**Product: standard-size hobby servo**

**Who and why**
- We supply a large maker of ready-to-run model cars and aircraft. It reopens our price every year.
- Its steering and control surfaces need a servo that turns an arm to the angle the radio receiver commands, and holds it there under load.

**Volume and cost**
- 50,000 a year.
- Factory cost of US$9 or less, with accessories.

**Performance at 6.0 V**
- Stall torque 1.43 N m, for seconds at a time. This equals 7.3 kg at 20 mm.
- 60° in 0.20 s or less, unloaded.
- Electrical input at stall 14.1 W.
- Hold 0.36 N m for 10 minutes in 40 °C air.
- At least 160° of travel, with end stops.
- Play at the output no more than 1°.

**Supply and command**
- 4.8 to 6.0 V from the receiver, through the standard three-way plug at 2.54 mm pitch.
- Standard 50 Hz pulses, neutral at 1.5 ms.

**Must fit**
- Tray opening 41 × 20.5 mm, with a lead notch 10 mm wide and 3 mm deep at the end nearer the output.
- Tray screws on 48 × 10 mm.
- Output axis 10 mm from the middle of the opening.
- Standard 25-tooth spline, 5.9 mm across, with an M3 thread for the horn screw.
- No more than 32 mm below the tray face and 16 mm above it, without the horn.
- Mass 60 g or less with the lead.

**Supplied with it**
- A choice of horns for linkages at 15 to 20 mm radius.
- Mounting hardware that keeps vibration off the servo.

**Environment**
- Outdoors, 0 to 40 °C, damp air. No protection against water is asked for.

**Open**
- Processes and suppliers.

The designer's answer:

## What the stall does to the servo

At 15 mm, the shortest linkage in the brief, 1.43 N m is a pull of 1.43/0.015 = 95 N across the spline. That pull, the tooth force of the last gear pair and the heat of the motor settle most of the design. The tray fixes a body of 40.5 × 20 mm. With 1.25 mm side walls, 17.5 mm is left inside.

## Motor and ratio

A 17 × 18 mm brushed can motor fits upright across that width. With 2.45 Ω, plus 0.1 Ω in lead and bridge, it draws 6/2.55 = 2.35 A at stall, or 14.1 W. It gives 3.41 mN m/A × (2.35 − 0.12) A = 7.6 mN m.

I count 93% for each greased gear pair. Four pairs pass 75%, so the torque needs a ratio of at least 1.43/(0.0076 × 0.748) ≈ 251. The speed target allows about 270, as the rotor's run-up takes some 0.02 s of it. The train is 10:52, 12:50, 10:36 and 13:42, which makes 252:1.

## Options weighed

| Choice | Option | At the brief's limits | Result |
|---|---|---|---|
| Gear pairs | Three | 10-tooth pinions need 63-tooth wheels, 19 mm across even at module 0.3; 17.5 mm is free | out |
| | Four | largest wheel 17.5 mm, in a locally widened round well | chosen |
| Gear shafts | One for each gear, in a row | 11.15 + 3 × 9.3 = 39 mm between end axes; the inside is 38.3 mm long | out |
| | Two pins, gears stacked | 20.45 mm between end axes | chosen |
| Output bearings | Both in the cover, touching | 181 N × 7.2/2.5 = 521 N on the lower one from the gear alone | out |
| | One above and one below the wheel | 9.9 mm apart, about 200 N each | chosen |
| Loaded gears | Steel | output and third gear, about 1,700 mm³, gain some 8.5 g; 54 g becomes 62.5 g | out |
| | Brass | yields near 300 MPa; the last pinion sees about 335 | out |
| | Aluminium 7075 | yields near 500 MPa | chosen |
| Round the motor | Plastic wall, 1.45 mm | 0.00145/(0.2 × 0.00048) = 15 K for each watt | out |
| | Aluminium band | almost no drop through the wall | chosen |
| Compound gears | Ball bearings | six more bearings a servo, against the cost aim | out |
| | Greased hardened pins | two bought pins | chosen |

## Stacking four gear pairs in 20 mm of width

The first and third gears share a 2 mm pin. The second gear runs on a 1.5 mm pin directly above the motor. That pin cannot reach down past the motor's pinion, so it stands on a plastic hood over the pinion. The second wheel is a bell that turns round the hood.

The faces grow with the load: 1.3, 1.4, 2.5 and 4.5 mm. The last pinion carries 0.48 N m, which is 0.48/0.00264 = 182 N at its teeth. With a form factor of 0.3 the roots see 182/(4.5 × 0.4 × 0.3) ≈ 335 MPa.

A hob needs run-out beside a pinion, so no pinion is cut in one piece with its larger wheel. In each compound gear the pinion's teeth run on, turned down, into a toothed hole in the wheel.

Only the first wheel is nylon. It carries about 5 N at the teeth, runs fastest and can be moulded, which serves the cost. It swells in damp air, so its mesh has 0.08 mm of play when dry. The metal meshes have 0.04 mm.

## Output shaft, bearings and stops

The upper bearing (6 × 10 × 2.5 mm) sits on the shaft. The lower one sits in a skirt under the output wheel, round a hollow boss of the case. The potentiometer's shaft comes up through that boss and keys straight into the gear, so it reads the output with no gear between.

The cross horn's plate lies about 6.2 mm above the middle of the upper bearing. With it, the worst loads at 15 mm are:

- Upper: 95 × 16.1/9.9 + 181 × 2.7/9.9 = 204 N.
- Lower: 95 × 6.2/9.9 + 181 × 7.2/9.9 = 191 N.

The bar and disc horns stand up to 1.5 mm higher, but their first holes are at 16.5 and 17 mm, so with them neither bearing sees more than 200 N. The static rating of this size is about 218 N.

A 2 mm pin in the output wheel meets cradles in the cover at 96° to each side, 6° past the driven travel. At stall torque it presses 1.43/0.0062 = 231 N on 1.85 × 3.2 mm of plastic, or 39 MPa; PC yields near 60. A run into the stop at full speed hits harder and must still be worked out.

## Getting the heat out

Holding 0.36 N m takes at most 0.68 A, which leaves 0.68² × 2.45 = 1.13 W in the motor, and 4% more for each 10 K it warms. Two equal aluminium rings surround 9 of the can's 18 mm. Their bore is 17.1 mm, and thermal compound fills the gap. One die makes both. Each ring loses 0.08 mm a side to its 1° draft, where a single 9 mm ring would lose 0.16 mm.

## Pieces

| Piece | Material | Process | What the process asks |
|---|---|---|---|
| Gear cover, middle case, bottom cap | PC | injection moulding | draft, and one core for the hollow and its seats |
| Heat sink rings (2) | aluminium A380 | die casting, reamed and drilled | 1° draft, stock in the bore |
| First wheel | PA6 | injection moulding | pin gate on the web |
| Motor pinion, first pinion | brass C360 | turning, hobbing | open tooth ends |
| Second wheel | brass C360 | turning, broaching, hobbing | through hole for the broach |
| Second pinion, third pinion, third wheel | aluminium 7075-T6 | turning, hobbing, hard anodising; wheel broached | teeth cut thinner for the coat |
| Output gear | aluminium 7075-T6 | turning, milling, broaching, hobbing, hard anodising | run-out groove under the spline |
| Pin bushes (2) | brass C360 | turning, reaming | – |
| Retainer | stainless spring steel 301 | stamping, bending | – |
| Board | FR4 | etching, reflow | all parts on top |
| Strain relief, grommets (4) | NBR | rubber moulding | a core that draws out |
| Cross, bar and disc horns | PA6-GF30 | injection moulding | drafted socket |
| Label | PET | die cutting | – |

Bought: motor, potentiometer, two bearings, three pins, screws, eyelets, lead with plug, and tie.

## Wires

The flat lead leaves low at the output end through the strain relief. Three wires go from the board to the potentiometer and two to the motor. None crosses a moving joint. The board lies beside the motor, held with 0.2 mm of play between ribs of the cap and of the middle case.

## Assembly and service

1. Press pinions, bushes, stop pin and bearings. The output gear stands on an anvil, so only the later light push into the plastic passes through the balls.
2. Fit the potentiometer and its leaf spring from below, glue in the motor, then add rings, board and strain relief.
3. Slide the first gear under the hood, then fit the pins and the second gear.
4. Lower the third and output gears together, since the third wheel lies between the output wheel and the upper bearing.
5. Grease, fit cover and cap, and drive four 2 × 30 mm screws from below.

The same four screws open it for new gears. The bearings and the short pin leave the plastic by hand.

## Check against the brief

The model that follows still lacks the higher ratio and the fuse asked for below, and its cross horn still has the 12 mm hole. Its release waits for these three changes, and for the two current limits in the controller's program.

| Target | Verdict |
|---|---|
| 1.43 N m at stall | missed once warm; 1.43 N m by calculation with a cold motor, so nothing to spare, and with the winding 10 K warmer 6/(2.45 × 1.04 + 0.1) = 2.27 A, or 1.38 N m. The ratio must rise from 252 toward the 270 that the speed allows, by as much as a stall test of the warm motor shows, and the tooth loads must be worked out again. That covers only 18 K; a warmer winding needs a motor of lower resistance. At 270 a cold motor would put 204 × 270/252 = 219 N on the upper bearing, past its rating, so the controller must measure the motor's current and limit it to what gives 1.43 N m, which is 2.35 A at 252:1 |
| 60° in 0.20 s | 0.19 s by calculation at 252:1, with ½ × 0.0055 × 0.0058² × 2.55/0.00341² = 0.02 s for the rotor's run-up; to be tested at the higher ratio, which at 270 would take the whole 0.20 s |
| 14.1 W at stall | met, 14.1 W |
| 0.36 N m for 10 minutes at 40 °C | to be tested |
| 160° of travel, with stops | met by the mechanism, 180°; this takes pulses of 0.5 to 2.5 ms, as 1 to 2 ms give only 90°, so the buyer must say whether its receivers send them |
| Play of 1° | to be tested; estimated at 0.9° |
| 4.8 to 6.0 V | met; at 4.8 V and 252:1 about 1.13 N m and 0.24 s |
| Standard pulses | to be tested; the controller's program is still to be written |
| Tray, spline, plug | met: 40.5 × 20 mm in 41 × 20.5, screws on 48 × 10, axis at 10 mm, 25 teeth on 5.9 mm, M3, plug at 2.54 mm; the strain relief, 8 mm wide, stands out 1.8 mm, into the lead notch |
| 32 mm below, 16 mm above the tray | met, at most 29 mm, and about 14.5 mm on its rubber mounts |
| 60 g | met, 54 g |
| Linkages at 15 to 20 mm | met; the three horns have seven radii from 15 to 20 mm. The cross horn's short arms give the first and the last, without which the choice would run only from 16.5 to 19.4 mm |
| Vibration | rubber mounts supplied; to be tested |
| Damp air | the nylon mesh has room for 0.08/(2 × tan 20°) = 0.11 mm of growth, 1.4% of the wheel's radius; soaked PA6 passes 2%, so its growth in damp air must be worked out, and the wheel made of POM if that is too much; to be tested, also at 0 °C |
| US$9 | not costed; parts and tools must be quoted for 50,000 a year; served by the nylon wheel, plain pins, moulded case and single ring die |

Still open:

- The gears bear a limited number of stalls. They last only near a quarter of that load. The buyer must say how many stalls it needs; if the last pinion's fatigue life falls short, it must be steel.
- The cross horn's 12 mm hole is for light linkages. At stall it would put 119 × 16.1/9.9 + 49 = 243 N on the upper bearing, past its rating, so this hole must be left out. The 15 mm hole still puts 204 N there, 6% inside, so the bearing must be checked for dents after stalls.
- There is no brake and no fuse. Without power the output does not hold. A jammed linkage would leave 2.35² × 2.45 = 13.5 W in the motor, twelve times its holding heat and a risk of burns and fire. So the controller must cut the drive to the 0.68 A of holding when the motor's current has stayed above that for some seconds, even with the arm on target; a test must set that time, and a load above 0.36 N m can then push the arm back, which the buyer must be asked about. A shorted bridge would escape that cut, so the board needs a fuse too.

design.py (build123d, millimetres) builds the pieces and their assembly, and ends with product, the parts list, where each made piece names the folder of its shop programs. Its other words: bodies: what moves as one, the first standing still; joins: how the copies of a body hold; joints: a tree, each at 0 in the pose drawn; flexible: thin and springy; stops: copies that meet at the end of a range; couples: gears, screws, belts and cables; cables: drawn only; order: each copy with the way it comes from, and how far; show: about six seconds of the product at work; beside: lies by the product; in_place: wound, tied or threaded where it sits; yearly: how many are made in a year; spec: the ratings, loads, sizes and flows of such a product; drives: what moves each axis; tools: tool points with their payload. Part 1 of 2:

FILE: design.py
"""Standard-size metal-gear servo with a heat-sink band, its lead, three horns and mounting hardware."""

from collections import namedtuple
from math import acos, atan, cos, degrees, pi, prod, radians, sin, tan

from build123d import *


# Case. Its three mouldings are measured from the floor under the middle of the servo.
case_l, case_w, corner_r = 40.5, 20, 1.5
draft = 0.5
cap_z, band_z, ring_h, seam_z = 0.4, 5, 4.5, 25.7
cap_taper, cap_edge_r = 3, 1.2
middle_z = band_z + 2 * ring_h
wall = 1.25
inner_l, inner_w = 38.3, case_w - 2 * wall
screw_pitch = (36, 15.5)
screw_head_d, screw_head_h = 3.5, 1.2
screw_d, screw_l = 2, 30
screw_hole_d, screw_pilot_d, screw_pilot_z, post_r = 2.2, 1.7, 32, 2.15

# Axes, all on the centre line
output_x = -10
output_centres, train_centres = 11.15, 9.3
middle_x = output_x + output_centres
motor_x = middle_x + train_centres
travel, overtravel = 90, 6  # driven to each side, and from there to the stops

# Gear cover
ear_z, ear_t, ear_l, ear_r, edge_r = 29, 2.5, 52.8, 1, 0.4
ear_top = ear_z + ear_t
mount_pitch, mount_d, mount_slot = (48, 10), 4.4, 2.7
rib_w, rib_x, gusset_w, gusset_x = 1.4, 25.6, 1.05, 21.9
shelf_z, eave_z, top_z, bevel_w = 33.2, 36, 37.6, 2.2
bevel_x, slope = 13, [(11.3, eave_z), (case_l / 2, 32.8)]
boss_d, boss_z, eye_d = 12, 38.6, 8.8
groove_x, groove_pitch, groove_w, groove_depth, groove_y, groove_z = -3.2, 2.2, 1.4, 0.4, 5.1, 32.4
label_x, label_l, label_w, label_r, label_t = 5.25, 9.8, 13.8, 0.5, 0.1
ceiling_z, well_r, well_wall = 36.4, 8.95, 1.2
lug_xs, lug_y, lug_z = (0.95, 4.2), 5.3, 31.9  # stops; x counts from the output
roof_knee, roof_middle, pad_d = (13.1, 34.9), (16.5, 33.7), 4.2  # the roof under the slope, and the boss of the short pin

# Middle case and cap
deck_z, deck_t, wheel_room = 23.4, 1.7, 0.2
roof_z = deck_z - deck_t
lip_t, lip_h, lip_x, lip_l = 1.1, 0.9, 14.4, 2
hood_d, hood_z, chamber_d, chamber_z, window_x = 6.6, 30, 4.55, 27.2, 1.1
shoulder_d, collar_d, bay_x, bay_post_r = 7, 7.6, 4, 2.35
braces, brace_t, brace_r, brace_z = 5, 1.3, 8.3, 25  # ribs behind the lower bearing's boss
finger_xs, key_xs, finger_t, finger_y = (-13.5, -1.5), (-13.5, -6.5), 1.3, 7.3
key_gap, crush, crush_w, crush_lead_in = 0.15, 0.04, 0.5, 0.8  # crush ribs that grip the potentiometer
floor_t, notch_w, notch_h, dish_d, dish_depth = 1.2, 6.4, 2.8, 15.6, 0.2
can_room, can_room_z = 0.3, 2.4  # round the motor in the cap
floor_z = cap_z + floor_t

# Gears: involute, 20 degrees; z is the height of the lower face
Gear = namedtuple("Gear", "module teeth shift z face coat swell", defaults=[0, 0])
pressure_angle, backlash, tip_cut = 20, 0.02, 0.04  # each finished tooth is thinned by backlash, and each gear topped by tip_cut
anodise = 0.025  # hard coat of the aluminium gears; half of it grows outward
nylon_swell = 0.03  # more backlash for the nylon wheel, which grows in damp air
motor_pinion, first_wheel = Gear(0.3, 10, 0.45, 23.2, 1.8), Gear(0.3, 52, -0.5, 23.6, 1.3, swell=nylon_swell)
first_pinion, second_wheel = Gear(0.3, 12, 0.4, 24.9, 2.2), Gear(0.3, 50, -0.4, 25.3, 1.4)
second_pinion, third_wheel = Gear(0.4, 10, 0.45, 31.6, 2.85, anodise), Gear(0.4, 36, -0.19, 31.9, 2.5, anodise)
third_pinion, output_wheel = Gear(0.4, 13, 0.5, 27.1, 4.8, anodise), Gear(0.4, 42, -0.11, 27.1, 4.5, anodise)
train_z, end_play = second_pinion.z + second_pinion.face, 0.15  # top of the gear stacks
thrust_z = train_z + end_play
first_seat_d, second_seat_d, third_seat_d, seat_press = 3.9, 4.3, 5.6, 0.04  # pinion teeth turned down as a spline
bell_d, bell_bore, bell_top_t, bell_chamfer = 9, 7.2, 1.5, 0.3  # hub of the second wheel
bush_d, bush_l, bush_wall, bush_floor = 6, 1.9, 1.2, 1  # brass seats of the middle pin, and their bosses
bush_press, bush_play, bush_proud, bush_chamfer = 0.03, 0.01, 0.2, 0.15  # their proud ends are the gears' thrust faces
bush_z = first_wheel.z - bush_l
Pin = namedtuple("Pin", "x d z length")
middle_pin, short_pin = Pin(middle_x, 2, bush_z, 14.5), Pin(motor_x, 1.5, 28.35, 8)
pin_press, pin_play, pin_room, pin_lead_in = 0.01, 0.03, 0.15, 0.15  # in its holes, in its gears, and over its end
stop_r, stop_d, stop_z, stop_l = 6.2, 2, 28.8, 6.3
reamed_press = 0.02  # of the stop pin and the motor's shaft in their H7 holes

# Output shaft and its bearings
Bearing = namedtuple("Bearing", "bore outside width z")
upper, lower = (Bearing(6, 10, 2.5, z) for z in (35.3, 25.4))  # MR106, open
shaft_float = 0.1  # between the upper bearing and its lip
plastic_press, metal_press = 0.01, 0.006  # interference of the rings
journal_d, lower_seat_d = upper.bore + metal_press, lower.outside - metal_press
shaft_d, skirt_d, relief_d, relief_h = 6.5, 12.4, 8.4, 0.3
horn_thread, horn_thread_l, horn_drill_d, horn_drill_l = 3, 6, 2.5, 7.5  # depths
socket_l, socket_w, socket_z, socket_lead_in = 4.4, 1.95, 32.5, 0.3  # keys the potentiometer
spline_teeth, spline_d, spline_root_d, spline_land, spline_z, total_h = 25, 5.9, 5.3, 0.08, 38.6, 42.5  # 25T servo spline
neck_d, neck_w = 5.2, 0.5  # run-out under the spline

# Motor, potentiometer, board and lead
motor_d, motor_l, motor_shoulder, motor_play, motor_shaft_d, motor_bush_d = 17, 18, 1, 0.1, 1.5, 4.5
motor_z = 21  # its front face
motor_pinion_bore = motor_shaft_d - reamed_press  # press fit
ring_draft, ring_bore, ring_lead_in = 1, motor_d + motor_play, 0.3
tag_x, tag_y = -6, 3  # motor tags
pot_w, pot_h, pot_z, pot_bush_d, pot_shaft_d, pot_lug_pitch, pot_lug_x, pot_lug_h = 11, 4.5, 16.3, 5, 2.8, 2.5, -6, 2
blade_t, blade_land_t, blade_tip_t, blade_ramp, slit_w, slit_l = 1.85, 2, 1.3, 0.8, 0.6, 5.5  # split end of its shaft
retainer_x, retainer_w, retainer_t, retainer_corner_r, retainer_pilot_l = -2, 5, 0.35, 0.8, 5.2
leaf_foot, leaf_l, leaf_angle, leaf_preload, leaf_bend_r = 2.4, 8.8, 5, 3, 2  # the retainer is bent leaf_preload degrees further than it sits
retainer_z = pot_z - retainer_t - leaf_l * sin(radians(leaf_angle))
board_z, board_t, board_x0, board_x1, board_w, board_play = 7.8, 0.8, -18.8, 0.4, 17.1, 0.2
lead_d = 1.4
lead_z, motor_wire_d, pot_wire_d, loop_r, loop_x = 3.6, 0.8, 0.6, 1.9, -10
lead_pad_x, lead_pad_pitch, motor_pad_x, pad_hole_d = -12.4, 2.4, -1.3, 0.9
relief_flange, relief_nose, relief_squeeze = (1, 8, 3.8), 0.8, 0.2  # tight in its notch and on the lead
relief_slot = (3 * lead_d - relief_squeeze, lead_d - relief_squeeze)
plug_l, plug_w, plug_h, plug_pitch = 15, 7.9, 2.6, 2.54  # three-way servo plug, 0.1 inch pitch
latch_x, latch_l, latch_w, window_l, window_w = 5, 4.3, 1.1, 2.4, 1.5
plug_at, plug_heading = (-92, 27), 169
tie_at, tie_heading, tie_w, tie_t, tie_wire_d, strand_pitch = (-67.3, 19.2), 33, 4.4, 0.2, 0.7, 1.9

# Horns; heights count from the face that each lies on
hub_d, hub_root_r, horn_socket_h, horn_web, horn_hole_d, link_d = 10.4, 0.7, 3.4, 1.2, 3.1, 1.5
horn_grip, horn_lead_in = 0.04, 0.45  # the socket is so much undersize at its floor
cross_t, cross_h, cross_root_w, cross_tip_w, cross_arms = 2.7, 5, 12, 8.8, (27, 25)
cross_long_holes, cross_short_holes, cross_slot_w, cross_dish_w, cross_dish, cross_recess = (12, 18, 24), (15, 20), 2.4, 5, (7.5, 21.5), 0.25
bar_l, bar_w, bar_tip_w, bar_z, bar_t, bar_h = 58.5, 12.8, 7.2, 3.3, 2.4, 7.6
bar_hump_w, bar_hump_l, bar_ramp_l, bar_cup_d = 9.6, 10.6, 21.4, 8.3
bar_hole_r, bar_hole_pitch, bar_holes = 16.5, 2.9, 4
disc_d, disc_z, disc_t, disc_h, disc_boss_d, disc_cup_d = 43, 3.9, 2.5, 7.2, 12.6, 8.6
disc_rings, disc_guide_w, disc_guide_tip_w, guide_w, guide_depth = (12.1, 17, 18.8), 18.8, 6.8, 0.3, 0.12
dimple_d, dimple_depth = 1.4, 0.3

# Mounting hardware
grommet_l, grommet_w, grommet_lip, grommet_edge_r, grommet_bore, grommet_grip = 7.8, 5.8, 1, 0.35, 2.4, 0.4
grommet_h = ear_t - grommet_grip + 2 * grommet_lip
eyelet_d, eyelet_l, eyelet_flange_d, eyelet_t, eyelet_flare = 2.6, 4.05, 4.2, 0.25, 0.35
mount_screw_d, mount_screw_l, mount_head_d, mount_head_h = 2.2, 14, 5, 1.5
horn_screw_l, horn_head_d, horn_head_h = 5, 7, 1.6

UP = (Align.CENTER, Align.CENTER, Align.MIN)
DOWN = (Align.CENTER, Align.CENTER, Align.MAX)
lean = tan(radians(draft))
output_axis, middle_axis, motor_axis = (Axis((x, 0, 0), (0, 0, 1)) for x in (output_x, middle_x, motor_x))
screw_places = [(sx * screw_pitch[0] / 2, sy * screw_pitch[1] / 2) for sx in (-1, 1) for sy in (-1, 1)]


def level(z):
    return Plane.XY.offset(z)


def at_angle(r, angle):
    return r * cos(angle), r * sin(angle)


def tip_d(gear):
    return gear.module * (gear.teeth + 2 + 2 * gear.shift) - tip_cut


def root_d(gear):
    return gear.module * (gear.teeth - 2.5 + 2 * gear.shift)


def thinning(gear):
    """How much thinner a tooth is cut: its backlash, room to swell, and what the coat adds to its two flanks."""
    return round(backlash + gear.swell + gear.coat / cos(radians(pressure_angle)), 3)


def tooth_outline(gear, z=0, outside=None, inside=None):
    """Involute teeth between two diameters, a tooth on +X."""
    alpha, thin = radians(pressure_angle), thinning(gear)
    base = gear.module * gear.teeth / 2 * cos(alpha)
    tip, root = (outside or tip_d(gear)) / 2, (inside or root_d(gear)) / 2
    foot = max(base, root)

    def half_tooth(r):
        roll = acos(min(base / r, 1))
        return (pi / 2 + 2 * gear.shift * tan(alpha) - thin / gear.module) / gear.teeth + tan(alpha) - alpha - tan(roll) + roll

    radii = [root if base - root < 0.1 else foot] + [foot + (tip - foot) * k for k in (0.3, 0.65, 1)]
    edges = []
    for k in range(gear.teeth):
        mid, step = 2 * pi * k / gear.teeth, 2 * pi / gear.teeth
        rise, fall = ([at_angle(r, mid + side * half_tooth(r)) for r in radii] for side in (-1, 1))
        gap = [at_angle(root, mid + a) for a in (half_tooth(root), step / 2, step - half_tooth(root))]
        edges += [Edge.make_spline([Vector(p) for p in flank]) for flank in (rise, fall[::-1])]
        edges += [Edge.make_three_point_arc(rise[-1], at_angle(tip, mid), fall[-1]), Edge.make_three_point_arc(*gap)]
        if radii[0] > root:
            edges += [Edge.make_line(at_angle(root, mid - half_tooth(root)), rise[0]), Edge.make_line(fall[0], gap[0])]
    return Sketch([Face(Wire(edges)).translate((0, 0, z))])


def spline_corners(grow=0):
    """The V teeth of the 25T servo spline, with a narrow land at tip and root."""
    tip, root, step = (spline_d + grow) / 2, (spline_root_d + grow) / 2, 2 * pi / spline_teeth
    tip_half, root_half = spline_land / spline_d, step / 2 - spline_land / spline_root_d
    tooth = [(root, -root_half), (tip, -tip_half), (tip, tip_half), (root, root_half)]
    return [at_angle(r, k * step + turn) for k in range(spline_teeth) for r, turn in tooth]


def spline_outline(z, grow=0):
    with BuildSketch(level(z)) as teeth:
        Polygon(*spline_corners(grow), align=None)
    return teeth.sketch


def seat_bore(pinion):
    """The drilled hole of a wheel, which clears the roots of its pinion."""
    return round(root_d(pinion) + 0.25, 1)


def seat_hole(pinion, seat_d, z=0):
    """The toothed hole that takes the turned-down teeth of a pinion: tight on their tips, with no play on their flanks."""
    return tooth_outline(pinion, z, seat_d - seat_press, seat_bore(pinion))


def bush_seat(z, way):
    """The blind hole for a pin bush, with its lead-in, from its mouth at z upward (1) or downward (-1)."""
    r, end_z = (bush_d - bush_press) / 2, z + way * (bush_l - bush_proud)
    with BuildSketch(Plane.XZ.shift_origin((middle_x, 0, 0))) as profile:
        Polygon((0, z), (r + bush_chamfer, z), (r, z + way * bush_chamfer), (r, end_z), (0, end_z), align=None)
    return profile.sketch


def corner_posts(z, sides=(-1, 1), r=post_r):
    """The screw posts, run into the corners of the case."""
    with BuildSketch(level(z)) as posts:
        with Locations([(x + 1.5 * x / abs(x), y + 1.5 * y / abs(y)) for x, y in screw_places if x / abs(x) in sides]):
            RectangleRounded(2 * r + 3, 2 * r + 3, r)
    return posts.sketch


def bay_outline(z):
    """The room for potentiometer and board, between the screw posts and the motor's wall."""
    with BuildSketch() as bay:
        with Locations((wall - case_l / 2, 0)):
            Rectangle(bay_x + case_l / 2 - wall, inner_w, align=(Align.MIN, Align.CENTER))
        with Locations((motor_x, 0)):
            Circle((motor_d + motor_play) / 2 + wall, mode=Mode.SUBTRACT)
        add(corner_posts(0, [-1], bay_post_r), mode=Mode.SUBTRACT)
        fillet([v for v in bay.vertices() if v.X > bay_x - 0.1 or abs(v.Y) > inner_w / 2 - 0.1 or v.X < wall - case_l / 2 + 0.1], 0.5)
    return bay.sketch.translate((0, 0, z))


def hull_outline(z, half_w, end_x, end_r):
    """Round about the output and square at the other end."""
    with BuildSketch(level(z)) as hull:
        with BuildLine():
            Polyline((output_x, -half_w), (end_x, -half_w), (end_x, half_w), (output_x, half_w))
            ThreePointArc((output_x, half_w), (output_x - half_w, 0), (output_x, -half_w))
        make_face()
        fillet(hull.vertices().group_by(Axis.X)[-1], end_r)
    return hull.sketch


def gear_room():
    """The hollow of the gear cover"""
    half_w, end_x, knee_z = inner_w / 2, inner_l / 2, eave_z - 0.8
    loss = (knee_z - seam_z) * lean
    with BuildPart() as room:
        with BuildSketch(Plane.XZ):
            with BuildLine():
                under = [roof_knee, roof_middle, (end_x - loss, slope[1][1] - 0.7)]
                Polyline(under[2], (end_x, seam_z), (output_x, seam_z), (output_x, ceiling_z), (bevel_x - 2.6, ceiling_z), (motor_x + pad_d / 2 - 0.3, roof_knee[1] + 0.1), under[0])
                ThreePointArc(*under)
            make_face()
        extrude(amount=half_w + 1, both=True)
        with BuildSketch(Plane.YZ):
            side = [(half_w, seam_z), (half_w - loss, knee_z), (half_w - 1.7, ceiling_z)]
            Polygon(*side, *[(-y, z) for y, z in side[::-1]], align=None)
        extrude(amount=case_l, both=True, mode=Mode.INTERSECT)
        with BuildSketch(Plane.XZ.shift_origin((output_x, 0, 0))):
            Polygon((0, seam_z), (well_r, seam_z), (well_r - loss, knee_z), (well_r - 1.7, ceiling_z), (0, ceiling_z), align=None)
        revolve(axis=output_axis)
        extrude(corner_posts(seam_z, [1]), amount=ceiling_z - seam_z, taper=-draft, mode=Mode.SUBTRACT)
        # Bearing housing, bosses for the bush and the short pin, and two blocks that cradle the stop pin
        with Locations((output_x, 0, upper.z)):
            Cylinder(upper.outside / 2 + well_wall, top_z - upper.z, align=UP, mode=Mode.SUBTRACT)
        with Locations((middle_x, 0, thrust_z + bush_proud)):
            Cylinder(bush_d / 2 + bush_wall, top_z - thrust_z, align=UP, mode=Mode.SUBTRACT)
        with Locations((motor_x, 0, thrust_z)):
            Cylinder(pad_d / 2, top_z - thrust_z, align=UP, mode=Mode.SUBTRACT)
        with BuildSketch(level(lug_z)):
            with Locations((output_x + sum(lug_xs) / 2, 0)), GridLocations(0, lug_y + well_r, 1, 2):
                Rectangle(lug_xs[1] - lug_xs[0], well_r - lug_y)
        extrude(amount=top_z - lug_z, taper=-draft, mode=Mode.SUBTRACT)
        with BuildSketch(level(lug_z)):
            back, side = at_angle(stop_r, radians(travel + overtravel))
            with Locations((output_x - back, 0)), GridLocations(0, 2 * side, 1, 2):
                Circle(stop_d / 2 + 0.03)
        extrude(amount=upper.z + 0.4 - lug_z, taper=draft)
    return room.part


def side_grooves():
    """Three grooves over one upper edge of the cover."""
    outer, inner = case_w / 2 + 1, case_w / 2 - groove_depth
    with BuildPart() as grooves:
        with BuildSketch(Plane.YZ):
            Polygon((outer, ear_top), (outer, boss_z), (0, boss_z), (0, top_z - groove_depth), (case_w / 2 - bevel_w - 0.2, top_z - groove_depth),
                    (inner - 0.06, eave_z - 0.2), (inner, ear_top), align=None)
        extrude(amount=case_l / 2, both=True)
        with BuildSketch(level(ear_z)):
            with Locations((groove_x, groove_y + 5)), GridLocations(groove_pitch, 0, 3, 1):
                SlotOverall(10, groove_w, rotation=90)
        extrude(amount=total_h - ear_z, mode=Mode.INTERSECT)
        with BuildSketch(Plane.XZ):
            with Locations((groove_x, groove_z + 5)), GridLocations(groove_pitch, 0, 3, 1):
                SlotOverall(10, groove_w, rotation=90)
        extrude(amount=-case_w, mode=Mode.INTERSECT)
    return grooves.part


def ear_rib():
    """The round-backed rib on the ear at the motor end."""
    root_x = case_l / 2 - 1
    with BuildPart() as rib:
        with BuildSketch(Plane.YZ.offset(root_x)):
            with Locations((0, shelf_z - 1.1)):
                SlotOverall(2.2, rib_w, rotation=90)
        run = Vector(rib_x - root_x, 0, ear_top - shelf_z - 0.05)
        extrude(amount=run.length, dir=run)
    return rib.part


def bevelled_top():
    """It rises out of the rounded eave."""
    half_w, sunk = case_w / 2 - (eave_z - ear_z) * lean, edge_r / 3
    with BuildPart() as top:
        loft([hull_outline(eave_z - sunk, half_w - sunk, bevel_x, bevel_w + 0.8).face(), hull_outline(top_z, half_w - bevel_w, bevel_x - bevel_w, 0.8).face()], ruled=True)
        fillet(top.edges().group_by(Axis.Z)[-1], 1)
    return top.part


def make_gear_cover():
    shelf_half, eave_half = (case_w / 2 - (z - ear_z) * lean for z in (shelf_z, eave_z))
    with BuildPart() as cover:
        with BuildSketch(level(ear_z)):
            RectangleRounded(ear_l, case_w, ear_r)
        extrude(amount=eave_z - ear_z, taper=draft)
        # Crowned slope at the motor end; shelf and round wall at the output end
        with BuildSketch(Plane.XZ):
            with BuildLine():
                TangentArc(*slope, tangent=(1, 0))
                Polyline(slope[1], (gusset_x, ear_top), (ear_l, ear_top), (ear_l, top_z), (slope[0][0], top_z), slope[0])
            make_face()
            Polygon((output_x, shelf_z), (output_x, top_z), (-ear_l, top_z), (-ear_l, ear_top), (-gusset_x, ear_top), (0.2 - case_l / 2, shelf_z), align=None)
        extrude(amount=case_w, both=True, mode=Mode.SUBTRACT)
        rim = cover.edges().filter_by_position(Axis.Z, ear_top - 0.1, top_z).filter_by(lambda edge: abs(edge.center().Y) > 1 or abs(edge.center().X) > rib_x)
        fillet([edge for edge in rim if not -case_l / 2 < edge.center().X < output_x + 0.1], edge_r)
        with BuildSketch(Plane.YZ.offset(output_x)) as side:
            Polygon((0, shelf_z), (shelf_half, shelf_z), (eave_half, eave_z), (0, eave_z), align=None)
            fillet(side.vertices().group_by(Axis.Y)[-1].sort_by(Axis.X)[-1], edge_r)
        revolve(axis=output_axis, revolution_arc=180)
        add(bevelled_top())
        with Locations((output_x, 0, top_z)):
            Cylinder(boss_d / 2, boss_z - top_z, align=UP)
        fillet(cover.edges().group_by(Axis.Z)[-1], 0.7)
        with BuildSketch(level(ear_z)):
            RectangleRounded(case_l, case_w, corner_r)
        extrude(amount=seam_z - ear_z, taper=draft)
        # Ears: flat between two gussets, with a rib and two slotted holes each
        with BuildSketch(level(ear_top)):
            with PolarLocations(case_l / 2, 2):
                Rectangle(ear_l - case_l, case_w - 2 * gusset_w, align=(Align.MIN, Align.CENTER))
        extrude(amount=top_z - ear_top, mode=Mode.SUBTRACT)
        fillet(cover.edges().filter_by(Axis.Y).sort_by_distance((case_l / 2, 0, slope[1][1]))[0], edge_r)
        with PolarLocations(0, 2):
            add(ear_rib())
        with BuildSketch(level(ear_z)):
            with PolarLocations(mount_pitch[0] / 2, 2), GridLocations(0, mount_pitch[1], 1, 2):
                Circle(mount_d / 2)
                Rectangle(mount_d, mount_slot, align=(Align.MIN, Align.CENTER))
        extrude(amount=ear_t, mode=Mode.SUBTRACT)
        with Locations((label_x, 0, top_z)):
            Box(label_l + 0.2, label_w + 0.2, label_t, align=DOWN, mode=Mode.SUBTRACT)
        grooves = side_grooves()
        add([grooves, grooves.mirror(Plane.XZ)], mode=Mode.SUBTRACT)
        add(gear_room(), mode=Mode.SUBTRACT)
        # Bearing seat with its lip, seats for the bush and the short pin, and screw pilots
        with BuildSketch(Plane.XZ.shift_origin((output_x, 0, 0))):
            seat, eye, lip_z = (upper.outside - plastic_press) / 2, eye_d / 2, upper.z + upper.width + shaft_float
            Polygon((0, lug_z), (seat + 0.3, lug_z), (seat + 0.3, upper.z), (seat, upper.z + 0.3), (seat, lip_z), (eye, lip_z), (eye, boss_z - 0.4),
                    (eye + 0.4, boss_z), (0, boss_z), align=None)
        revolve(axis=output_axis, mode=Mode.SUBTRACT)
        revolve(bush_seat(thrust_z + bush_proud, 1), middle_axis, mode=Mode.SUBTRACT)
        with Locations(Plane((motor_x, 0, thrust_z), z_dir=(0, 0, -1))):
            CounterSinkHole((short_pin.d - pin_press) / 2, short_pin.d / 2 + pin_lead_in, short_pin.z + short_pin.length + pin_room - thrust_z, 90)
        with BuildSketch(level(seam_z)):
            with Locations(screw_places):
                Circle(screw_pilot_d / 2)
        extrude(amount=screw_pilot_z - seam_z, taper=draft, mode=Mode.SUBTRACT)
    return cover.part


def pinion_chamber():
    """Takes the motor's bush and pinion, under the hood."""
    with BuildPart() as chamber:
        with BuildSketch(level(motor_z)):
            with Locations((motor_x, 0)):
                Circle(chamber_d / 2)
        extrude(amount=chamber_z - motor_z, taper=draft)
    return chamber.part


def make_middle_case():
    pocket_r, bay_h, key_z = (motor_d + motor_play) / 2, roof_z - middle_z, pot_z + pot_h / 3
    with BuildPart() as case:
        with BuildSketch(level(middle_z)):
            RectangleRounded(case_l, case_w, corner_r)
        extrude(amount=seam_z - middle_z, taper=draft)
        # Gear deck, sunk inside a rim whose lips pilot the cover
        with BuildSketch(level(deck_z)):
            with Locations((output_x + 2, 0)):
                Rectangle(inner_l / 2 - output_x - 2.1, inner_w - 0.1, align=(Align.MIN, Align.CENTER))
            with Locations((output_x, 0)):
                Circle(well_r - 0.05 - lip_t)
            add(corner_posts(0, [1]), mode=Mode.SUBTRACT)
        extrude(amount=seam_z - deck_z, mode=Mode.SUBTRACT)
        with BuildSketch(level(deck_z)):
            with Locations((output_x, 0)):
                Circle(well_r - 0.05)
                Circle(well_r - 0.05 - lip_t, mode=Mode.SUBTRACT)
            with Locations((output_x + 1, 0)):
                Rectangle(case_l, case_l, align=(Align.MIN, Align.CENTER), mode=Mode.SUBTRACT)
            with Locations((lip_x, 0)), GridLocations(0, inner_w - 0.1 - lip_t, 1, 2):
                Rectangle(lip_l, lip_t)
        extrude(amount=seam_z + lip_h - deck_z)
        chamfer(case.faces().group_by(Axis.Z)[-1].edges(), 0.25)
        # Hollow boss for the lower bearing with its braces, and the hood that carries the short pin
        with BuildSketch(Plane.XZ.shift_origin((output_x, 0, 0))):
            seat, top = (lower.bore + plastic_press) / 2, lower.z + lower.width
            Polygon((0, deck_z), (shoulder_d / 2 + 0.04, deck_z), (shoulder_d / 2, lower.z), (seat, lower.z), (seat, top - 0.3), (seat - 0.2, top), (0, top), align=None)
        revolve(axis=output_axis)
        with BuildSketch(level(deck_z)):
            with Locations((output_x, 0)), PolarLocations(brace_r, braces, 90, 180, endpoint=True):
                Rectangle(brace_r - seat + 0.2, brace_t, align=(Align.MAX, Align.CENTER))
        extrude(amount=brace_z - deck_z, taper=draft)
        with BuildSketch(level(deck_z)):
            with Locations((middle_x, 0)):
                Circle(tip_d(first_wheel) / 2 + wheel_room)
        extrude(amount=lower.z - deck_z, mode=Mode.SUBTRACT)
        with BuildSketch(level(deck_z)):
            with Locations((motor_x, 0)):
                Circle(hood_d / 2)
                with Locations((-window_x, 0)):
                    Rectangle(hood_d, hood_d, align=(Align.MAX, Align.CENTER), mode=Mode.SUBTRACT)
        extrude(amount=hood_z - deck_z, taper=draft)
        with BuildSketch(level(chamber_z)):
            with Locations((motor_x, 0)):
                Circle(chamber_d / 2 - 0.08)
        extrude(amount=hood_z - chamber_z, taper=draft)
        # Bay, boss under the bush, and motor pocket
        extrude(bay_outline(roof_z), amount=-bay_h, taper=-draft, mode=Mode.SUBTRACT)
        with Locations((middle_x, 0, bush_z - bush_floor)):
            Cylinder(bush_d / 2 + bush_wall, roof_z - bush_z + bush_floor, align=UP)
        with BuildSketch(Plane.XZ.shift_origin((motor_x, 0, 0))):
            knee = motor_shoulder - 0.05
            Polygon((0, middle_z), (pocket_r + 0.07, middle_z), (pocket_r, motor_z - knee), (pocket_r - knee, motor_z), (0, motor_z), align=None)
        revolve(axis=motor_axis, mode=Mode.SUBTRACT)
        # Collar and ribs that seat the potentiometer, and the retainer's boss
        with Locations((output_x, 0, roof_z)):
            Cylinder(collar_d / 2, roof_z - pot_z - pot_h, align=DOWN)
        with BuildSketch(level(roof_z)):
            with Locations([(x, side * (pot_w / 2 + key_gap + 1.8)) for x in key_xs for side in (-1, 1)]):
                Rectangle(finger_t + 0.2, 3.6)
        extrude(amount=key_z - roof_z, taper=draft)
        with BuildSketch(*[Plane.YZ.offset(x) for x in key_xs]):
            crest, foot = pot_w / 2 - crush, pot_w / 2 + key_gap + 0.1
            Polygon((crest, roof_z), (crest, key_z + crush_lead_in), (foot, key_z), (foot, roof_z), align=None)
            mirror(about=Plane.YZ)
        extrude(amount=crush_w / 2, both=True)
        with BuildSketch(level(roof_z)):
            with Locations((retainer_x - post_r, 0)):
                RectangleRounded(motor_x - pocket_r - 0.3 - retainer_x + post_r, 2 * post_r, 0.5, align=(Align.MIN, Align.CENTER))
        extrude(amount=retainer_z + retainer_t - roof_z, taper=draft)
        # Ribs that run on as fingers: they pilot the rings and keep the board down
        with BuildSketch(level(roof_z)):
            with Locations([(x, side * (finger_y + 0.9)) for x in finger_xs for side in (-1, 1)]):
                Rectangle(finger_t + 0.2, 2.1)
        extrude(amount=-bay_h, taper=draft)
        with BuildSketch(level(middle_z)):
            with Locations([(x, side * (finger_y + inner_w / 2 - 0.05) / 2) for x in finger_xs for side in (-1, 1)]):
                Rectangle(finger_t, inner_w / 2 - 0.05 - finger_y)
        extrude(amount=board_z + board_t + board_play - middle_z, taper=draft)
        # Holes
        add(pinion_chamber(), mode=Mode.SUBTRACT)
        with BuildSketch(Plane.XZ.shift_origin((output_x, 0, 0))):
            bush, shaft = pot_bush_d / 2 + 0.05, pot_shaft_d / 2 + 0.1
            Polygon((0, pot_z + pot_h), (bush + 0.3, pot_z + pot_h), (bush, pot_z + pot_h + 0.3), (bush, roof_z), (shaft + 0.07, roof_z), (shaft, top), (0, top), align=None)
        revolve(axis=output_axis, mode=Mode.SUBTRACT)
        revolve(bush_seat(deck_z, -1), middle_axis, mode=Mode.SUBTRACT)
        with Locations((motor_x, 0, hood_z)):
            CounterSinkHole((short_pin.d - pin_press) / 2, short_pin.d / 2 + pin_lead_in, hood_z - short_pin.z, 90)
        with BuildSketch(level(retainer_z + retainer_t)):
            with Locations((retainer_x, 0)):
                Circle(screw_pilot_d / 2)
        extrude(amount=retainer_pilot_l, taper=draft, mode=Mode.SUBTRACT)
        with BuildSketch(level(middle_z)):
            with Locations(screw_places):
                Circle(screw_hole_d / 2 + 0.05)
        extrude(amount=seam_z - middle_z, taper=draft, mode=Mode.SUBTRACT)
    return case.part


def ring_casting():
    with BuildPart() as ring:
        with BuildSketch():
            RectangleRounded(case_l, case_w, corner_r)
        extrude(amount=ring_h, taper=ring_draft)
        extrude(bay_outline(ring_h), amount=-ring_h, taper=-ring_draft, mode=Mode.SUBTRACT)
        with BuildSketch():
            with Locations((motor_x, 0)):
                Circle(motor_d / 2 - 0.2)
        extrude(amount=ring_h, taper=ring_draft, mode=Mode.SUBTRACT)
    return ring.part


def make_heat_sink_ring():
    with BuildPart() as ring:
        add(ring_casting())
        with Locations((motor_x, 0, ring_h)):
            CounterSinkHole(ring_bore / 2, ring_bore / 2 + ring_lead_in, counter_sink_angle=90)
        with Locations([(x, y, ring_h) for x, y in screw_places]):
            Hole(screw_hole_d / 2)
    return ring.part


def cap_room():
    """The hollow of the bottom cap."""
    with BuildPart() as room:
        with BuildSketch(level(band_z)):
            Rectangle(inner_l, inner_w)
            add(corner_posts(0), mode=Mode.SUBTRACT)
        extrude(amount=floor_z - band_z, taper=2 * draft)
        fillet(room.edges().group_by(Axis.Z)[0], 0.4)
    return room.part


def make_bottom_cap():
    with BuildPart() as cap:
        with BuildSketch(level(band_z)):
            RectangleRounded(case_l, case_w, corner_r)
        extrude(amount=cap_z - band_z, taper=cap_taper)
        fillet(cap.edges().group_by(Axis.Z)[0], cap_edge_r)
        extrude(corner_posts(screw_head_h, r=screw_head_d / 2 + 0.2), amount=-screw_head_h, mode=Mode.SUBTRACT)
        add(cap_room(), mode=Mode.SUBTRACT)
        with Locations((motor_x, 0, floor_z)):
            Cylinder(dish_d / 2, dish_depth, align=DOWN, mode=Mode.SUBTRACT)  # clears the motor's rear bush and solder joints
        with BuildSketch(level(can_room_z)):
            with Locations((motor_x, 0)):
                Circle(motor_d / 2 + can_room)
        extrude(amount=band_z - can_room_z, taper=-draft, mode=Mode.SUBTRACT)
        # Ribs that pilot the lower ring and carry the board
        with BuildSketch(level(floor_z)):
            with Locations([(x, side * (finger_y + 0.9)) for x in finger_xs for side in (-1, 1)]):
                Rectangle(finger_t + 0.1, 1.9)
        extrude(amount=band_z - floor_z, taper=draft)
        with BuildSketch(level(band_z)):
            with Locations([(x, side * (finger_y + inner_w / 2 - 0.05) / 2) for x in finger_xs for side in (-1, 1)]):
                Rectangle(finger_t, inner_w / 2 - 0.05 - finger_y)
        extrude(amount=board_z - band_z, taper=draft)
        with Locations((-case_l / 2, 0, band_z)):
            Box(4 * wall, notch_w, notch_h, align=DOWN, mode=Mode.SUBTRACT)  # for the strain relief
        with BuildSketch(level(screw_head_h)):
            with Locations(screw_places):
                Circle(screw_hole_d / 2)
        extrude(amount=band_z - screw_head_h, taper=-draft, mode=Mode.SUBTRACT)
    return cap.part


def make_label():
    with BuildPart() as label:
        with BuildSketch():
            RectangleRounded(label_l, label_w, label_r)
        extrude(amount=label_t)
    return label.part


def make_motor_pinion():
    with BuildPart() as pinion:
        extrude(tooth_outline(motor_pinion), amount=motor_pinion.face)
        Cylinder(motor_pinion_bore / 2, motor_pinion.face, align=UP, mode=Mode.SUBTRACT)
    return pinion.part


def pinion_with_seat(gear, pin, seat_d, seat_l):
    """A pinion on z = 0 whose teeth run on, turned down, below it (seat_l < 0) or above it."""
    with BuildPart() as pinion:
        extrude(tooth_outline(gear), amount=gear.face)
        extrude(tooth_outline(gear, 0 if seat_l < 0 else gear.face, seat_d), amount=seat_l)
        Cylinder((pin.d + pin_play) / 2, 4 * gear.face, mode=Mode.SUBTRACT)
    return pinion.part


first_seat_l, second_seat_l, third_seat_l = first_wheel.z - first_pinion.z, hood_z - second_pinion.z, train_z - third_wheel.z


def make_first_pinion():
    return pinion_with_seat(first_pinion, middle_pin, first_seat_d, first_seat_l)


def make_second_pinion():
    return pinion_with_seat(second_pinion, short_pin, second_seat_d, second_seat_l)


def make_third_pinion():
    return pinion_with_seat(third_pinion, middle_pin, third_seat_d, third_seat_l)


def make_first_wheel():
    with BuildPart() as wheel:
        extrude(tooth_outline(first_wheel), amount=first_wheel.face)
        extrude(seat_hole(first_pinion, first_seat_d), amount=first_wheel.face, mode=Mode.SUBTRACT)
    return wheel.part


bell_h = second_pinion.z - second_wheel.z


def make_second_wheel():
    with BuildPart() as wheel:
        extrude(tooth_outline(second_wheel), amount=second_wheel.face)
        Cylinder(bell_d / 2, bell_h, align=UP)
        chamfer(wheel.edges().group_by(Axis.Z)[-1], bell_chamfer)
        Cylinder(bell_bore / 2, bell_h - bell_top_t, align=UP, mode=Mode.SUBTRACT)
        extrude(seat_hole(second_pinion, second_seat_d), amount=bell_h, mode=Mode.SUBTRACT)
    return wheel.part


def make_third_wheel():
    with BuildPart() as wheel:
        extrude(tooth_outline(third_wheel), amount=third_wheel.face)
        extrude(seat_hole(third_pinion, third_seat_d), amount=third_wheel.face, mode=Mode.SUBTRACT)
    return wheel.part


def make_pin_bush():
    """Spreads the middle pin's load in the plastic"""
    with BuildPart() as bush:
        Cylinder(bush_d / 2, bush_l, align=UP)
        Hole((middle_pin.d + bush_play) / 2)
        chamfer(bush.edges().filter_by(GeomType.CIRCLE), bush_chamfer)
    return bush.part


# Heights along the output gear, from the lower face of its wheel
out_skirt, out_stop, out_socket, out_shoulder, out_spline, out_top = (z - output_wheel.z for z in (lower.z, stop_z, socket_z, upper.z, spline_z, total_h))
out_mouth = out_skirt + lower.width + relief_h
spline_chamfer = 0.4


def make_output_gear():
    with BuildPart() as gear:
        extrude(spline_outline(out_spline), amount=out_top - out_spline)
        with BuildSketch(Plane.XZ):
            r = spline_d / 2
            Polygon((r - spline_chamfer, out_top), (r + 0.1, out_top - spline_chamfer - 0.1), (r + 0.1, out_top), align=None)
        revolve(axis=Axis.Z, mode=Mode.SUBTRACT)
        with BuildSketch(Plane.XZ):
            seat, neck_z = journal_d / 2, out_spline - neck_w
            Polygon((0, out_skirt), (skirt_d / 2, out_skirt), (skirt_d / 2, 0), (shaft_d / 2, 0), (shaft_d / 2, out_shoulder), (seat, out_shoulder),
                    (seat, neck_z - 0.2), (r, neck_z), (neck_d / 2, neck_z), (neck_d / 2, out_spline), (0, out_spline), align=None)
        revolve(axis=Axis.Z)
        extrude(tooth_outline(output_wheel), amount=output_wheel.face)
        # Bearing seat, potentiometer socket with its lead-in, and the stop pin's hole
        with BuildSketch(Plane.XZ):
            seat, seat_z = lower_seat_d / 2, out_skirt + lower.width
            Polygon((0, out_skirt), (seat + 0.2, out_skirt), (seat, out_skirt + 0.2), (seat, seat_z), (relief_d / 2, seat_z), (relief_d / 2, out_mouth),
                    (0, out_mouth), align=None)
        revolve(axis=Axis.Z, mode=Mode.SUBTRACT)
        with BuildSketch(level(out_mouth)):
            SlotOverall(socket_l, socket_w)
        extrude(amount=out_socket - out_mouth, mode=Mode.SUBTRACT)
        chamfer(gear.faces().filter_by(Plane.XY).sort_by_distance((0, relief_d / 4, out_mouth))[0].inner_wires().edges(), socket_lead_in)
        with Locations((-stop_r, 0, output_wheel.face)):
            CounterSinkHole((stop_d - reamed_press) / 2, stop_d / 2 + 0.1, output_wheel.face - out_stop, 90)
        # M3 for the horn screw
        with Locations((0, 0, out_top)):
            CounterSinkHole(horn_thread / 2, horn_thread / 2 + 0.15, horn_thread_l, 90)
            Cylinder(horn_drill_d / 2, horn_drill_l, align=DOWN, mode=Mode.SUBTRACT)
    return gear.part


def bearing_ring(bearing, outer):
    """The inner ring, or the outer ring with balls and cage as one band"""
    bore, outside, h, section = bearing.bore / 2, bearing.outside / 2, bearing.width, (bearing.outside - bearing.bore) / 2
    land, race = bore + 0.32 * section, outside - 0.3 * section
    with BuildPart() as ring:
        with BuildSketch(Plane.XZ) as profile:
            if outer:
                Polygon((land + 0.04, 0.2), (race, 0.2), (race, 0), (outside, 0), (outside, h), (race, h), (race, h - 0.2), (land + 0.04, h - 0.2), align=None)
            else:
                Polygon((bore, 0), (land, 0), (land, h), (bore, h), align=None)
            chamfer(profile.vertices().group_by(Axis.X)[-1 if outer else 0], 0.1)
        revolve(axis=Axis.Z)
    return ring.part


def make_upper_inner_ring():
    return bearing_ring(upper, False)


def make_upper_outer_ring():
    return bearing_ring(upper, True)


def make_lower_inner_ring():
    return bearing_ring(lower, False)


def make_lower_outer_ring():
    return bearing_ring(lower, True)


def plain_pin(d, length):
    with BuildPart() as pin:
        Cylinder(d / 2, length, align=UP)
        chamfer(pin.edges().filter_by(GeomType.CIRCLE), 0.1 * d)
    return pin.part


def make_middle_pin():
    return plain_pin(middle_pin.d, middle_pin.length)


def make_short_pin():
    return plain_pin(short_pin.d, short_pin.length)


def make_stop_pin():
    return plain_pin(stop_d, stop_l)


def make_motor_can():
    """Can, magnets and brush cap; the front face is z = 0."""
    with BuildPart() as can:
        Cylinder(motor_d / 2, motor_l, align=DOWN)
        chamfer(can.edges().group_by(Axis.Z)[-1], motor_shoulder)
        Cylinder(motor_bush_d / 2, 1, align=UP)
        with Locations((0, 0, -motor_l)):
            Cylinder(2.6, 0.9, align=DOWN)
            with Locations((tag_x, -tag_y), (tag_x, tag_y)):
                Box(1.8, 1.4, 0.7, align=DOWN)
        with Locations((0, 0, -1.2)):
            Cylinder(6.1, motor_l - 3.2, align=DOWN, mode=Mode.SUBTRACT)
        with Locations((0, 0, 1)):
            Cylinder(motor_shaft_d / 2 + 0.02, motor_l + 1.3, align=DOWN, mode=Mode.SUBTRACT)
        with Locations((5, 0, 0)):
            Cylinder(0.8, 1.2, align=DOWN, mode=Mode.SUBTRACT)
    return can.part


def make_motor_rotor():
    """Shaft, three-pole armature and commutator."""
    with BuildPart() as rotor:
        with Locations((0, 0, -3.5)):
            Cylinder(5.8, motor_l - 8, align=DOWN)
        with PolarLocations(4.6, 3):
            Box(3, 1.2, 2 * motor_l, mode=Mode.SUBTRACT)
        with Locations((0, 0, -1.3)):
            Cylinder(1.7, motor_l - 3.4, align=DOWN)
        with Locations((0, 0, -motor_l - 0.2)):
            Cylinder(motor_shaft_d / 2, motor_l + 0.2 + motor_pinion.z + motor_pinion.face - motor_z, align=UP)
    return rotor.part


def make_potentiometer_body():
    with BuildPart() as body:
        with BuildSketch():
            RectangleRounded(pot_w, pot_w, 0.8)
        extrude(amount=pot_h)
        Cylinder(pot_bush_d / 2, roof_z - pot_z - 0.1, align=UP)
        with Locations((pot_lug_x + 0.1, 0, 1)), GridLocations(0, pot_lug_pitch, 1, 3):
            Box(0.9, 1, pot_lug_h + 1, align=DOWN)
        with Locations((0, 0, 1)):
            Cylinder(pot_shaft_d / 2 + 0.02, 2 * pot_h, align=UP, mode=Mode.SUBTRACT)
    return body.part


def make_potentiometer_shaft():
    """Its split blade has a wedge tip that finds the socket, and a land that springs tight in it"""
    blade_z, end_z = lower.z + lower.width - pot_z, socket_z - 0.3 - pot_z
    with BuildPart() as shaft:
        with Locations((0, 0, 1)):
            Cylinder(pot_shaft_d / 2, end_z - 1, align=UP)
        chamfer(shaft.edges().group_by(Axis.Z)[-1], 0.3)
        with BuildSketch(Plane.YZ):
            Polygon((pot_shaft_d, blade_z), (pot_shaft_d, end_z), (blade_tip_t / 2, end_z), (blade_land_t / 2, end_z - blade_ramp), (blade_land_t / 2, end_z - 2 * blade_ramp),
                    (blade_t / 2, end_z - 2.5 * blade_ramp), (blade_t / 2, blade_z), align=None)
            mirror(about=Plane.YZ)
            with Locations((0, end_z)):
                Rectangle(slit_w, 2 * slit_l)
        extrude(amount=pot_shaft_d, both=True, mode=Mode.SUBTRACT)
    return shaft.part


def make_retainer():
    """A leaf spring that presses the potentiometer against its collar"""
    run, rise = at_angle(leaf_l, radians(leaf_angle))
    lean_x, lean_z = at_angle(retainer_t, radians(90 - leaf_angle))
    knee, tip_x, tip_z = retainer_t * tan(radians(leaf_angle / 2)), -leaf_foot - run, retainer_t + rise
    with BuildPart() as leaf:
        with BuildSketch(Plane.XZ) as side:
            Polygon((leaf_foot, 0), (leaf_foot, retainer_t), (-leaf_foot, retainer_t), (tip_x, tip_z), (tip_x - lean_x, tip_z - lean_z), (-leaf_foot - knee, 0), align=None)
            fillet(side.vertices().sort_by_distance((-leaf_foot, retainer_t, 0))[0], leaf_bend_r)
            fillet(side.vertices().sort_by_distance((-leaf_foot - knee, 0, 0))[0], leaf_bend_r + retainer_t)
        extrude(amount=retainer_w / 2, both=True)
        fillet(leaf.edges().filter_by(GeomType.LINE).filter_by(lambda edge: abs(edge.length - retainer_t) < 0.001), retainer_corner_r)
        Hole(screw_hole_d / 2)
    return leaf.part


def board_outline():
    """Corners of the board, clear of the screw posts."""
    notch_x, notch_y = bay_post_r + 0.2 - screw_pitch[0] / 2, screw_pitch[1] / 2 - bay_post_r - 0.2
    half = [(board_x1, board_w / 2), (notch_x, board_w / 2), (notch_x, notch_y + 1.2), (notch_x - 1.2, notch_y), (board_x0, notch_y)]
    return half + [(x, -y) for x, y in half[::-1]]


lead_pads = [(lead_pad_x, k * lead_pad_pitch) for k in (-1, 0, 1)]
pot_pads = [(output_x + pot_lug_x, k * pot_lug_pitch) for k in (-1, 0, 1)]
motor_pads = [(motor_pad_x, side * tag_y) for side in (-1, 1)]


def make_board():
    with BuildPart() as board:
        with BuildSketch():
            Polygon(*board_outline(), align=None)
            with Locations(lead_pads + pot_pads + motor_pads):
                Circle(pad_hole_d / 2, mode=Mode.SUBTRACT)
        extrude(amount=board_t)
    return board.part


def make_strain_relief():
    """Sits in the cap's notch; x = 0 is the outer face of the case and z = 0 the middle of the lead."""
    flange_t, flange_w, flange_h = relief_flange
    with BuildPart() as relief:
        with Locations((wall / 2, 0, 0)):
            Box(wall, notch_w + relief_squeeze, notch_h + relief_squeeze)
        with BuildSketch(Plane.YZ.offset(-flange_t), Plane.YZ.offset(wall)):
            RectangleRounded(flange_w, flange_h, 0.5)
        extrude(amount=flange_t)
        with BuildSketch(Plane.YZ.offset(-flange_t)):
            SlotOverall(notch_w + 0.4, flange_h - 0.2)
        extrude(amount=-relief_nose, taper=5)
        with BuildSketch(Plane.YZ):
            SlotOverall(*relief_slot)
        extrude(amount=notch_w, both=True, mode=Mode.SUBTRACT)
    return relief.part


def make_plug_housing():
    """The wires enter at x = 0."""
    with BuildPart() as plug:
        with BuildSketch(Plane.YZ) as section:
            Rectangle(plug_w, plug_h, align=(Align.CENTER, Align.MIN))
            chamfer(section.vertices().group_by(Axis.Y)[0], 0.5)
        extrude(amount=plug_l)
        with Locations((0, 0, plug_h / 2)), GridLocations(0, plug_pitch, 1, 3):
            Box(plug_l - 0.8, 1.8, 1.8, align=(Align.MIN, Align.CENTER, Align.CENTER), mode=Mode.SUBTRACT)
            Box(plug_l, 1, 1, align=(Align.MIN, Align.CENTER, Align.CENTER), mode=Mode.SUBTRACT)
        # A window over each contact, and the latch tongue that reaches into it
        with BuildSketch(level(plug_h)):
            with Locations((latch_x, 0)), GridLocations(0, plug_pitch, 1, 3):
                Rectangle(latch_l + window_l, window_w, align=(Align.MIN, Align.CENTER))
                Rectangle(latch_l, latch_w, align=(Align.MIN, Align.CENTER), mode=Mode.SUBTRACT)
        extrude(amount=-plug_h / 2, mode=Mode.SUBTRACT)
    return plug.part


contact_x = 4


def make_plug_contact():
    with BuildPart() as contact:
        with BuildSketch(Plane.YZ):
            Rectangle(1.8, 1.8)
            Rectangle(0.7, 0.7, mode=Mode.SUBTRACT)
        extrude(amount=plug_l - 0.8 - contact_x)
    return contact.part


def make_twist_tie():
    """Wound round five strands of the lead, which run along X."""
    inside_w, inside_h = 4 * strand_pitch + lead_d + 0.8, 3 * lead_d + 0.2
    with BuildPart() as tie:
        with BuildSketch(Plane.YZ):
            with Locations((0, tie_t + inside_h / 2)):
                RectangleRounded(inside_w + 2 * tie_t, inside_h + 2 * tie_t, 1 + tie_t)
                RectangleRounded(inside_w, inside_h, 1, mode=Mode.SUBTRACT)
        extrude(amount=tie_w / 2, both=True)
        # The wire in the foil stands out as a bead, over the top and down both sides
        with BuildSketch(Plane.YZ):
            with Locations((0, tie_t + inside_h / 2)):
                RectangleRounded(inside_w + 4 * tie_t, inside_h + 4 * tie_t, 1 + 2 * tie_t)
                RectangleRounded(inside_w + tie_t, inside_h + tie_t, 1 + tie_t / 2, mode=Mode.SUBTRACT)
            split(bisect_by=Plane.ZX.offset(1))
        extrude(amount=tie_wire_d / 2, both=True)
        with Locations(Location((0, 0, inside_h + 3 * tie_t + 0.1), (90, 8, 0))):
            Cylinder(tie_wire_d / 2, inside_w / 3)
    return tie.part


def horn_socket():
    """For the 25T servo spline, its mouth on z = 0: a chamfer centres it, and its draft wedges tight as the horn is pushed home."""
    with BuildPart() as socket:
        loft([spline_outline(0, 2 * horn_socket_h * lean - horn_grip).face(), spline_outline(horn_socket_h, -horn_grip).face()], ruled=True)
        mouth_r = spline_d / 2 + 0.1
        Cone(mouth_r, mouth_r - horn_lead_in, horn_lead_in, align=UP)
    return socket.part


def hub_root(horn, z):
    """The edge where the hub meets the horn's plate."""
    return horn.edges().filter_by(GeomType.CIRCLE).filter_by_position(Axis.Z, z, z).filter_by(lambda edge: abs(2 * edge.radius - hub_d) < 0.01)


def tapered_arm(length, root_w, tip_w):
    """A double arm along X with round ends."""
    reach = length - tip_w / 2
    half = [(-reach, tip_w / 2), (0, root_w / 2), (reach, tip_w / 2)]
    with BuildSketch() as arm:
        with BuildLine():
            Polyline(*half)
            ThreePointArc(half[2], (length, 0), (reach, -tip_w / 2))
            Polyline(*[(x, -y) for x, y in half[::-1]])
            ThreePointArc((-reach, -tip_w / 2), (-length, 0), half[0])
        make_face()
    return arm.sketch

def make_cross_horn():
    with BuildPart() as horn:
        with BuildSketch() as plan:
            add(tapered_arm(cross_arms[0], cross_root_w, cross_tip_w))
            add(tapered_arm(cross_arms[1], cross_root_w, cross_tip_w), rotation=90)
            fillet(plan.vertices().sort_by_distance((0, 0, 0))[:4], 1.5)
        extrude(amount=cross_t)
        fillet(horn.edges().group_by(Axis.Z)[-1], 0.3)
        Cylinder(hub_d / 2, cross_h, align=UP)
        fillet(hub_root(horn, cross_t), 0.3)
        with BuildSketch(level(cross_t)):
            with PolarLocations(sum(cross_dish) / 2, 2, 90):
                SlotOverall(cross_dish[1] - cross_dish[0], cross_dish_w)
        extrude(amount=-cross_recess, mode=Mode.SUBTRACT)
        for holes, angle, depth in ((cross_long_holes, 0, cross_recess), (cross_short_holes, 90, 2 * cross_recess)):
            with BuildSketch(level(cross_t)):
                with PolarLocations((holes[0] + holes[-1]) / 2, 2, angle):
                    SlotCenterToCenter(holes[-1] - holes[0], cross_slot_w)
            extrude(amount=-depth, mode=Mode.SUBTRACT)
            for r in holes:
                with PolarLocations(r, 2, angle):
                    Hole(link_d / 2)
        socket = horn_socket()
        with Locations(Location((0, 0, cross_h), (180, 0, 0))):
            add(socket, mode=Mode.SUBTRACT)
        Hole(horn_hole_d / 2)
    return horn.part


def make_bar_horn():
    face_z = bar_z + bar_t
    with BuildPart() as horn:
        with BuildSketch(level(face_z)):
            Polygon((-bar_ramp_l / 2, -bar_hump_w / 2), (0, -bar_w / 2 + 0.2), (bar_ramp_l / 2, -bar_hump_w / 2), (bar_ramp_l / 2, bar_hump_w / 2), (0, bar_w / 2 - 0.2),
                    (-bar_ramp_l / 2, bar_hump_w / 2), align=None)
        extrude(amount=bar_h - face_z)
        with BuildSketch(Plane.XZ):
            Polygon((-bar_ramp_l / 2, face_z), (bar_ramp_l / 2, face_z), (bar_hump_l / 2, bar_h), (-bar_hump_l / 2, bar_h), align=None)
        extrude(amount=bar_w, both=True, mode=Mode.INTERSECT)
        with BuildSketch(Plane.YZ):
            Polygon((-bar_w / 2, face_z), (bar_w / 2, face_z), (bar_hump_w / 2, bar_h), (-bar_hump_w / 2, bar_h), align=None)
        extrude(amount=bar_l, both=True, mode=Mode.INTERSECT)
        extrude(tapered_arm(bar_l / 2, bar_w, bar_tip_w).translate((0, 0, bar_z)), amount=bar_t, dir=(0, 0, 1))
        with BuildSketch(level(bar_z)):
            Circle(hub_d / 2)
        extrude(amount=-bar_z, taper=2 * draft)
        fillet(hub_root(horn, bar_z), hub_root_r)
        with Locations((0, 0, bar_h)):
            CounterBoreHole(horn_hole_d / 2, bar_cup_d / 2, bar_h - horn_socket_h - horn_web)
        add(horn_socket(), mode=Mode.SUBTRACT)
        for k in range(bar_holes):
            with PolarLocations(bar_hole_r + k * bar_hole_pitch, 2):
                Hole(link_d / 2)
    return horn.part


def make_disc_horn():
    face_z = disc_z + disc_t
    with BuildPart() as horn:
        with Locations((0, 0, disc_z)):
            Cylinder(disc_d / 2, disc_t, align=UP)
        fillet(horn.edges().group_by(Axis.Z)[-1], 0.3)
        with Locations((0, 0, face_z)):
            Cone(disc_boss_d / 2, disc_boss_d / 2 - 0.7, disc_h - face_z, align=UP)
        with BuildSketch(level(disc_z)):
            Circle(hub_d / 2)
        extrude(amount=-disc_z, taper=2 * draft)
        fillet(hub_root(horn, disc_z), hub_root_r)
        # Guide lines for drilling, and for trimming the disc to a bar
        with BuildSketch(level(face_z)):
            for grow, mode in ((guide_w / 2, Mode.ADD), (-guide_w / 2, Mode.SUBTRACT)):
                half = [(-disc_d / 2, disc_guide_tip_w / 2 + grow), (-3, disc_guide_w / 2 - 0.3 + grow), (0, disc_guide_w / 2 + grow)]
                half += [(-x, y) for x, y in half[1::-1]]
                Polygon(*half, *[(x, -y) for x, y in half[::-1]], align=None, mode=mode)
        extrude(amount=-guide_depth, dir=(0, 0, 1), mode=Mode.SUBTRACT)
        with BuildSketch(level(face_z)):
            for r in sorted(disc_rings, reverse=True):
                Circle(r + guide_w / 2)
                Circle(r - guide_w / 2, mode=Mode.SUBTRACT)
        extrude(amount=-guide_depth, mode=Mode.SUBTRACT)
        with Locations((0, 0, disc_h)):
            CounterBoreHole(horn_hole_d / 2, disc_cup_d / 2, disc_h - horn_socket_h - horn_web)
        add(horn_socket(), mode=Mode.SUBTRACT)
        # Four holes on each of the two outer rings, and drill spots between those of the outermost
        for r, angle in zip(disc_rings[1:], (0, 45)):
            with PolarLocations(r, 4, angle):
                Hole(link_d / 2)
        with Locations((0, 0, face_z)), PolarLocations(disc_rings[-1], 4):
            Cone(dimple_d / 2 - dimple_depth, dimple_d / 2, dimple_depth, align=DOWN, mode=Mode.SUBTRACT)
    return horn.part


def make_grommet():
    with BuildPart() as grommet:
        with BuildSketch(Plane.XY, level(grommet_h - grommet_lip)):
            RectangleRounded(grommet_l, grommet_w, 0.5)
        extrude(amount=grommet_lip)
        layers = grommet.edges().group_by(Axis.Z)
        fillet(layers[0] + layers[-1], grommet_edge_r)
        Cylinder(mount_d / 2, grommet_h, align=UP)
        Hole(grommet_bore / 2)
    return grommet.part


def make_eyelet():
    with BuildPart() as eyelet:
        Cylinder(eyelet_flange_d / 2, eyelet_t, align=UP)
        Cylinder(eyelet_d / 2, eyelet_l, align=DOWN)
        fillet(eyelet.edges().filter_by(GeomType.CIRCLE).filter_by_position(Axis.Z, 0, 0).sort_by(SortBy.RADIUS)[0], eyelet_flare)
        Hole(eyelet_d / 2 - 0.15)
        fillet(eyelet.edges().group_by(Axis.Z)[-1].sort_by(SortBy.RADIUS)[0], eyelet_flare + 0.15)
    return eyelet.part


def cross_screw(d, length, head_d, head_h, rim, point):
    """A domed head with a cross recess on z = 0, the shank toward -z."""
    with BuildPart() as screw:
        with BuildSketch(Plane.XZ):
            with BuildLine():
                Polyline((head_d / 2, rim), (head_d / 2, 0), (d / 2, 0), (d / 2, point - length), (max(d / 2 - 0.6 * point, 0.15), -length), (0, -length), (0, head_h), (0.2 * head_d, head_h))
                TangentArc((0.2 * head_d, head_h), (head_d / 2, rim), tangent=(1, 0))
            make_face()
        revolve(axis=Axis.Z)
        with BuildSketch(Plane.XZ, Plane.YZ):
            with Locations((0, head_h)):
                Trapezoid(0.55 * head_d, 0.75 * head_h, 60, rotation=180, align=(Align.CENTER, Align.MIN))
        extrude(amount=0.12 * d, both=True, mode=Mode.SUBTRACT)
    return screw.part


def make_case_screw():
    return cross_screw(screw_d, screw_l, screw_head_d, screw_head_h, 0.7, 0.5)


retainer_screw_l = 5


def make_retainer_screw():
    return cross_screw(screw_d, retainer_screw_l, screw_head_d, screw_head_h, 0.7, 0.5)


def make_mounting_screw():
    return cross_screw(mount_screw_d, mount_screw_l, mount_head_d, mount_head_h, 0.4, 1.8)


def make_horn_screw():
    return cross_screw(horn_thread, horn_screw_l, horn_head_d, horn_head_h, 0.4, 0.35)


def lying(x, y, heading, head_d, tip_d, length):
    tilt = atan((head_d - tip_d) / 2 / length)
    return Pos(x, y, head_d / 2 * cos(tilt)) * Rot(0, 0, heading) * Rot(0, degrees(tilt) - 90, 0)


if __name__ == "__main__":
    plug_place = Pos(*plug_at) * Rot(0, 0, plug_heading)
    ring, case_screw, contact, bush = make_heat_sink_ring(), make_case_screw(), make_plug_contact(), make_pin_bush()
    grommet, eyelet, mounting_screw, horn_screw = make_grommet(), make_eyelet(), make_mounting_screw(), make_horn_screw()
    grommet_places = [(-38.8, -91.8, 54), (-32.4, -83.2, 51), (-30.6, -94.4, 47), (-24.4, -86.4, 48)]
    eyelet_places = [(-32.4, -69.6, -20), (-28.7, -65.8, -47), (-24.8, -63.9, -52), (-20.7, -62.4, -74)]
    mounting_places = [(-59, -76.3, -14), (-56, -72.1, -27), (-52.8, -68.3, -36), (-48.9, -65.1, -45)]
    horn_screw_places = [(-15.3, -76.5, 166), (-11.7, -86.9, 166)]
    # The gears stand in mesh
    second_turn = 180 / second_pinion.teeth
    first_turn = (180 - second_turn * second_wheel.teeth) / first_pinion.teeth
    motor_turn = (180 - first_turn * first_wheel.teeth) / motor_pinion.teeth
    assembly = Compound(children=[
        Location((0, 0, 0)) * make_middle_case(),  # Middle case-1
        Location((0, 0, 0)) * make_gear_cover(),  # Gear cover-1
        Location((0, 0, 0)) * make_bottom_cap(),  # Bottom cap-1
        *[Location((0, 0, band_z + k * ring_h)) * ring for k in (1, 0)],  # Heat sink ring
        *[Location((x, y, screw_head_h), (180, 0, 0)) * case_screw for x, y in screw_places],  # Case screw
        Location((label_x, 0, top_z - label_t)) * make_label(),  # Label-1
        Location((motor_x, 0, motor_z)) * make_motor_can(),  # Motor can-1
        Location((motor_x, 0, motor_z)) * make_motor_rotor(),  # Motor rotor-1
        Location((motor_x, 0, motor_pinion.z), (0, 0, motor_turn)) * make_motor_pinion(),  # Motor pinion-1
        Location((middle_x, 0, first_wheel.z), (0, 0, first_turn)) * make_first_wheel(),  # First wheel-1
